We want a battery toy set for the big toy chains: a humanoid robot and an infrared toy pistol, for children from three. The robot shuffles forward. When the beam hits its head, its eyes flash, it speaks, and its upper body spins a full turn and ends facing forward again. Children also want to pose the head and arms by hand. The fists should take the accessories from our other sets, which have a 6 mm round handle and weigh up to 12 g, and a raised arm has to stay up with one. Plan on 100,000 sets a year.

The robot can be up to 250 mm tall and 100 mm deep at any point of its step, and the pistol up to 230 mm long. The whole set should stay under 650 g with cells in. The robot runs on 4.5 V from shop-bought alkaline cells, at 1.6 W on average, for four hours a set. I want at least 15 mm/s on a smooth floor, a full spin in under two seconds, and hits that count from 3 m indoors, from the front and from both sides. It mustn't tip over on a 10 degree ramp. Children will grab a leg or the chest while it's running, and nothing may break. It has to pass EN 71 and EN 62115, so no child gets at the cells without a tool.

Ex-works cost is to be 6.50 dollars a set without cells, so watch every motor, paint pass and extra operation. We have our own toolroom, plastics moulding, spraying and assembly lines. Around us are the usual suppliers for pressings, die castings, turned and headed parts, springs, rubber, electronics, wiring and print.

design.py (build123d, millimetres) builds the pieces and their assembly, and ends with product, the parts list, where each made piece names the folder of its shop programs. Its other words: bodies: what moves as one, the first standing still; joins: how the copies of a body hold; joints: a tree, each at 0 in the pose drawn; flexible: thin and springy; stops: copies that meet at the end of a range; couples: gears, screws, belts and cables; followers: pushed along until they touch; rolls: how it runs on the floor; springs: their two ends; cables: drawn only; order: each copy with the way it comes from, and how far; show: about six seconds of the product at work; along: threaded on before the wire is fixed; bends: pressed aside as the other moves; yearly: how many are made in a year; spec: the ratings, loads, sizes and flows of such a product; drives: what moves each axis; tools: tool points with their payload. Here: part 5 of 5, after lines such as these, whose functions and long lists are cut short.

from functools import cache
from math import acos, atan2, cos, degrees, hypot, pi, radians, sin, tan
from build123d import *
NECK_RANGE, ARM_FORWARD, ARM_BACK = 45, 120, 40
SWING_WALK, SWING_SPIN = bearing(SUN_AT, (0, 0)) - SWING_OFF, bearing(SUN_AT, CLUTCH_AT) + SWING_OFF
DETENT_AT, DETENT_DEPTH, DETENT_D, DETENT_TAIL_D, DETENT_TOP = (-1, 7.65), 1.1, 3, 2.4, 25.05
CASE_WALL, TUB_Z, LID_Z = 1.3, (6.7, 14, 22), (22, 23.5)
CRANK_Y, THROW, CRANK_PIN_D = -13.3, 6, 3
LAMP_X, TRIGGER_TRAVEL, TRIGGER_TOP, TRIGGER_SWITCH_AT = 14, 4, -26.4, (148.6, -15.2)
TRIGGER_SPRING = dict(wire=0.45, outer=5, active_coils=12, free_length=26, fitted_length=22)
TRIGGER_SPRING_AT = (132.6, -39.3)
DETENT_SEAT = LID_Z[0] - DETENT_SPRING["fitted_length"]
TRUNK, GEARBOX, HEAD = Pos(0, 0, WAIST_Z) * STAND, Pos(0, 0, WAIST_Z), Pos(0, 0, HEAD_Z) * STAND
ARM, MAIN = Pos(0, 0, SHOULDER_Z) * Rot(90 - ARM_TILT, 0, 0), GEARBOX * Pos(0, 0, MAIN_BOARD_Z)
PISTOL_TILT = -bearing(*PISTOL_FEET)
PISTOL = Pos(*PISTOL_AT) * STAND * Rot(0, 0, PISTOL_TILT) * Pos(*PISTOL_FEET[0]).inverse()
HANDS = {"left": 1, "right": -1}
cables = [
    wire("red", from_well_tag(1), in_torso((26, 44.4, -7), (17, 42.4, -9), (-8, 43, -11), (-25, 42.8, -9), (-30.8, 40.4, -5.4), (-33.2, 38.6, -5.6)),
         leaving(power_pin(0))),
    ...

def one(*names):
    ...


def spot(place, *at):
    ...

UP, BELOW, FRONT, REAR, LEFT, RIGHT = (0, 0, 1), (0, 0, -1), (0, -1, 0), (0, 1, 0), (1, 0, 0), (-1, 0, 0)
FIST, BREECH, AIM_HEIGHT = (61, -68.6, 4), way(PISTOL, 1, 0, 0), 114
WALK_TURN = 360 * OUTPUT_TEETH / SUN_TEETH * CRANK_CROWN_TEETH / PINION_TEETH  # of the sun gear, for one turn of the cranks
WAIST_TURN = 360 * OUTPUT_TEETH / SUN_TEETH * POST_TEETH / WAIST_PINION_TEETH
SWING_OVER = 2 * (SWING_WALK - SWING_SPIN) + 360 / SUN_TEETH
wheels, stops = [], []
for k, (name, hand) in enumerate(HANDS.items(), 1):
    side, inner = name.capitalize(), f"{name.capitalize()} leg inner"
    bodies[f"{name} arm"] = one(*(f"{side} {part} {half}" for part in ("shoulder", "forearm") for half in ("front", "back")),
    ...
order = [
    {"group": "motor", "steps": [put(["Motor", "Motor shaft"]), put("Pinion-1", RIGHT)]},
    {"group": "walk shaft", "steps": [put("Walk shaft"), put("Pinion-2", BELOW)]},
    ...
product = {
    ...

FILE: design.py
    "stops": [*stops, *({"joint": "neck", "at": at, "between": one("Helmet front", "Back")} for at in (-NECK_RANGE, NECK_RANGE)),
              *({"joint": "swing", "at": at, "between": one("Swing carrier", "Gearbox tub")} for at in (SWING_SPIN - SWING_WALK, 0)),
              *({"joint": "trigger", "at": at, "between": one("Trigger", "Pistol right")} for at in (0, TRIGGER_TRAVEL))],
    "springs": [{"copy": "Detent spring-1", "from": ["detent", spot(GEARBOX, *DETENT_AT, DETENT_SEAT)], "to": ["torso", spot(GEARBOX, *DETENT_AT, LID_Z[0])]},
                {"copy": "Trigger spring-1", "from": ["trigger", spot(PISTOL, *TRIGGER_SPRING_AT, 0)],
                 "to": ["pistol", spot(PISTOL, TRIGGER_SPRING_AT[0] + TRIGGER_SPRING["fitted_length"], TRIGGER_SPRING_AT[1], 0)]}],
    "bends": [one("Leaf switch leaves-1", "Detent"), one("Leaf switch leaves-2", "Trigger")],
    "rolls": {"along": list(FRONT), "wheels": wheels},
    # One motor drives both powered axes: forward the legs, in reverse the waist, each at 118 : 1 and 60 rpm.
    # At 4.5 V it gives 0.7 mN m at 7000 rpm and stalls at 2.7; the three stages to the sun gear are 28.8 : 1 and pass on 73%.
    # Waist and legs have no drives of their own, so the rating stands at the last gear that they share
    "drives": [{"joint": "sun gear", "by": one("Motor", "Motor shaft"), "rated": 0.014, "peak": 0.056, "speed": 1460}],
    "tools": [{"on": f"{name.capitalize()} forearm front-1", "at": spot(ARM, hand * FIST[0], *FIST[1:]), "payload_kg": 0.012} for name, hand in HANDS.items()],
    "order": order,
    # Robot, 4.5 V from three AA cells, 1 A at most: plus contact, 2 A slide switch, supply plug, main board (0.75 A resettable fuse), minus contact.
    #   motor, 0.3 A running and 0.75 A stalled: 0.35 A resettable fuse, H-bridge Q3 to Q6, shunt R8, two wires on the drive plug;
    #   controller U1 reads the shunt and stops the motor after a second over 0.55 A, and brakes it to rest before it reverses;
    #   it runs the motor up over 0.3 s, so that the waist's clutch doesn't skip as the swing gear meets it;
    #   leaf switch at the detent, open from 22 degrees before the torso faces forward: an input of U1, two wires on the drive plug;
    #   head board (three 38 kHz receivers, two eye lamps): five wires up the neck; speaker: transistor Q1, two wires up the neck; all on the head plug.
    #   The slide switch cuts everything, and no wire crosses the waist.
    # Pistol, 3 V from two AA cells, 0.3 A at most: plus contact, slide switch, supply plug, board (0.5 A resettable fuse), minus contact.
    #   leaf switch at the trigger: an input of U1; infrared lamp: transistor Q1; speaker: transistor Q2; two wires and a plug each.
    "cables": cables,
    "show": [{"move": {"sun gear": 2 * WALK_TURN, "roll": 8 * THROW, "pick up.slide": AIM_HEIGHT, "pick up.turn": PISTOL_TILT}, "seconds": 2, "steady": True},
             {"move": {"trigger": TRIGGER_TRAVEL, "swing": SWING_SPIN - SWING_WALK, "sun gear": 2 * WALK_TURN - SWING_OVER}, "seconds": 0.4},
             {"light": True, "seconds": 0.2},
             {"move": {"sun gear": 2 * WALK_TURN - SWING_OVER - WAIST_TURN, "trigger": 0}, "seconds": 2, "steady": True},
             {"move": {"left shoulder": 70, "right shoulder": 90, "neck": 35}, "seconds": 1.4}],
    # Volts, watts and hours are the robot's; the pistol runs on 3 V of its own
    "spec": {"grams": 555, "volts": 4.5, "watts": 1.6, "run_hours": 4},
}
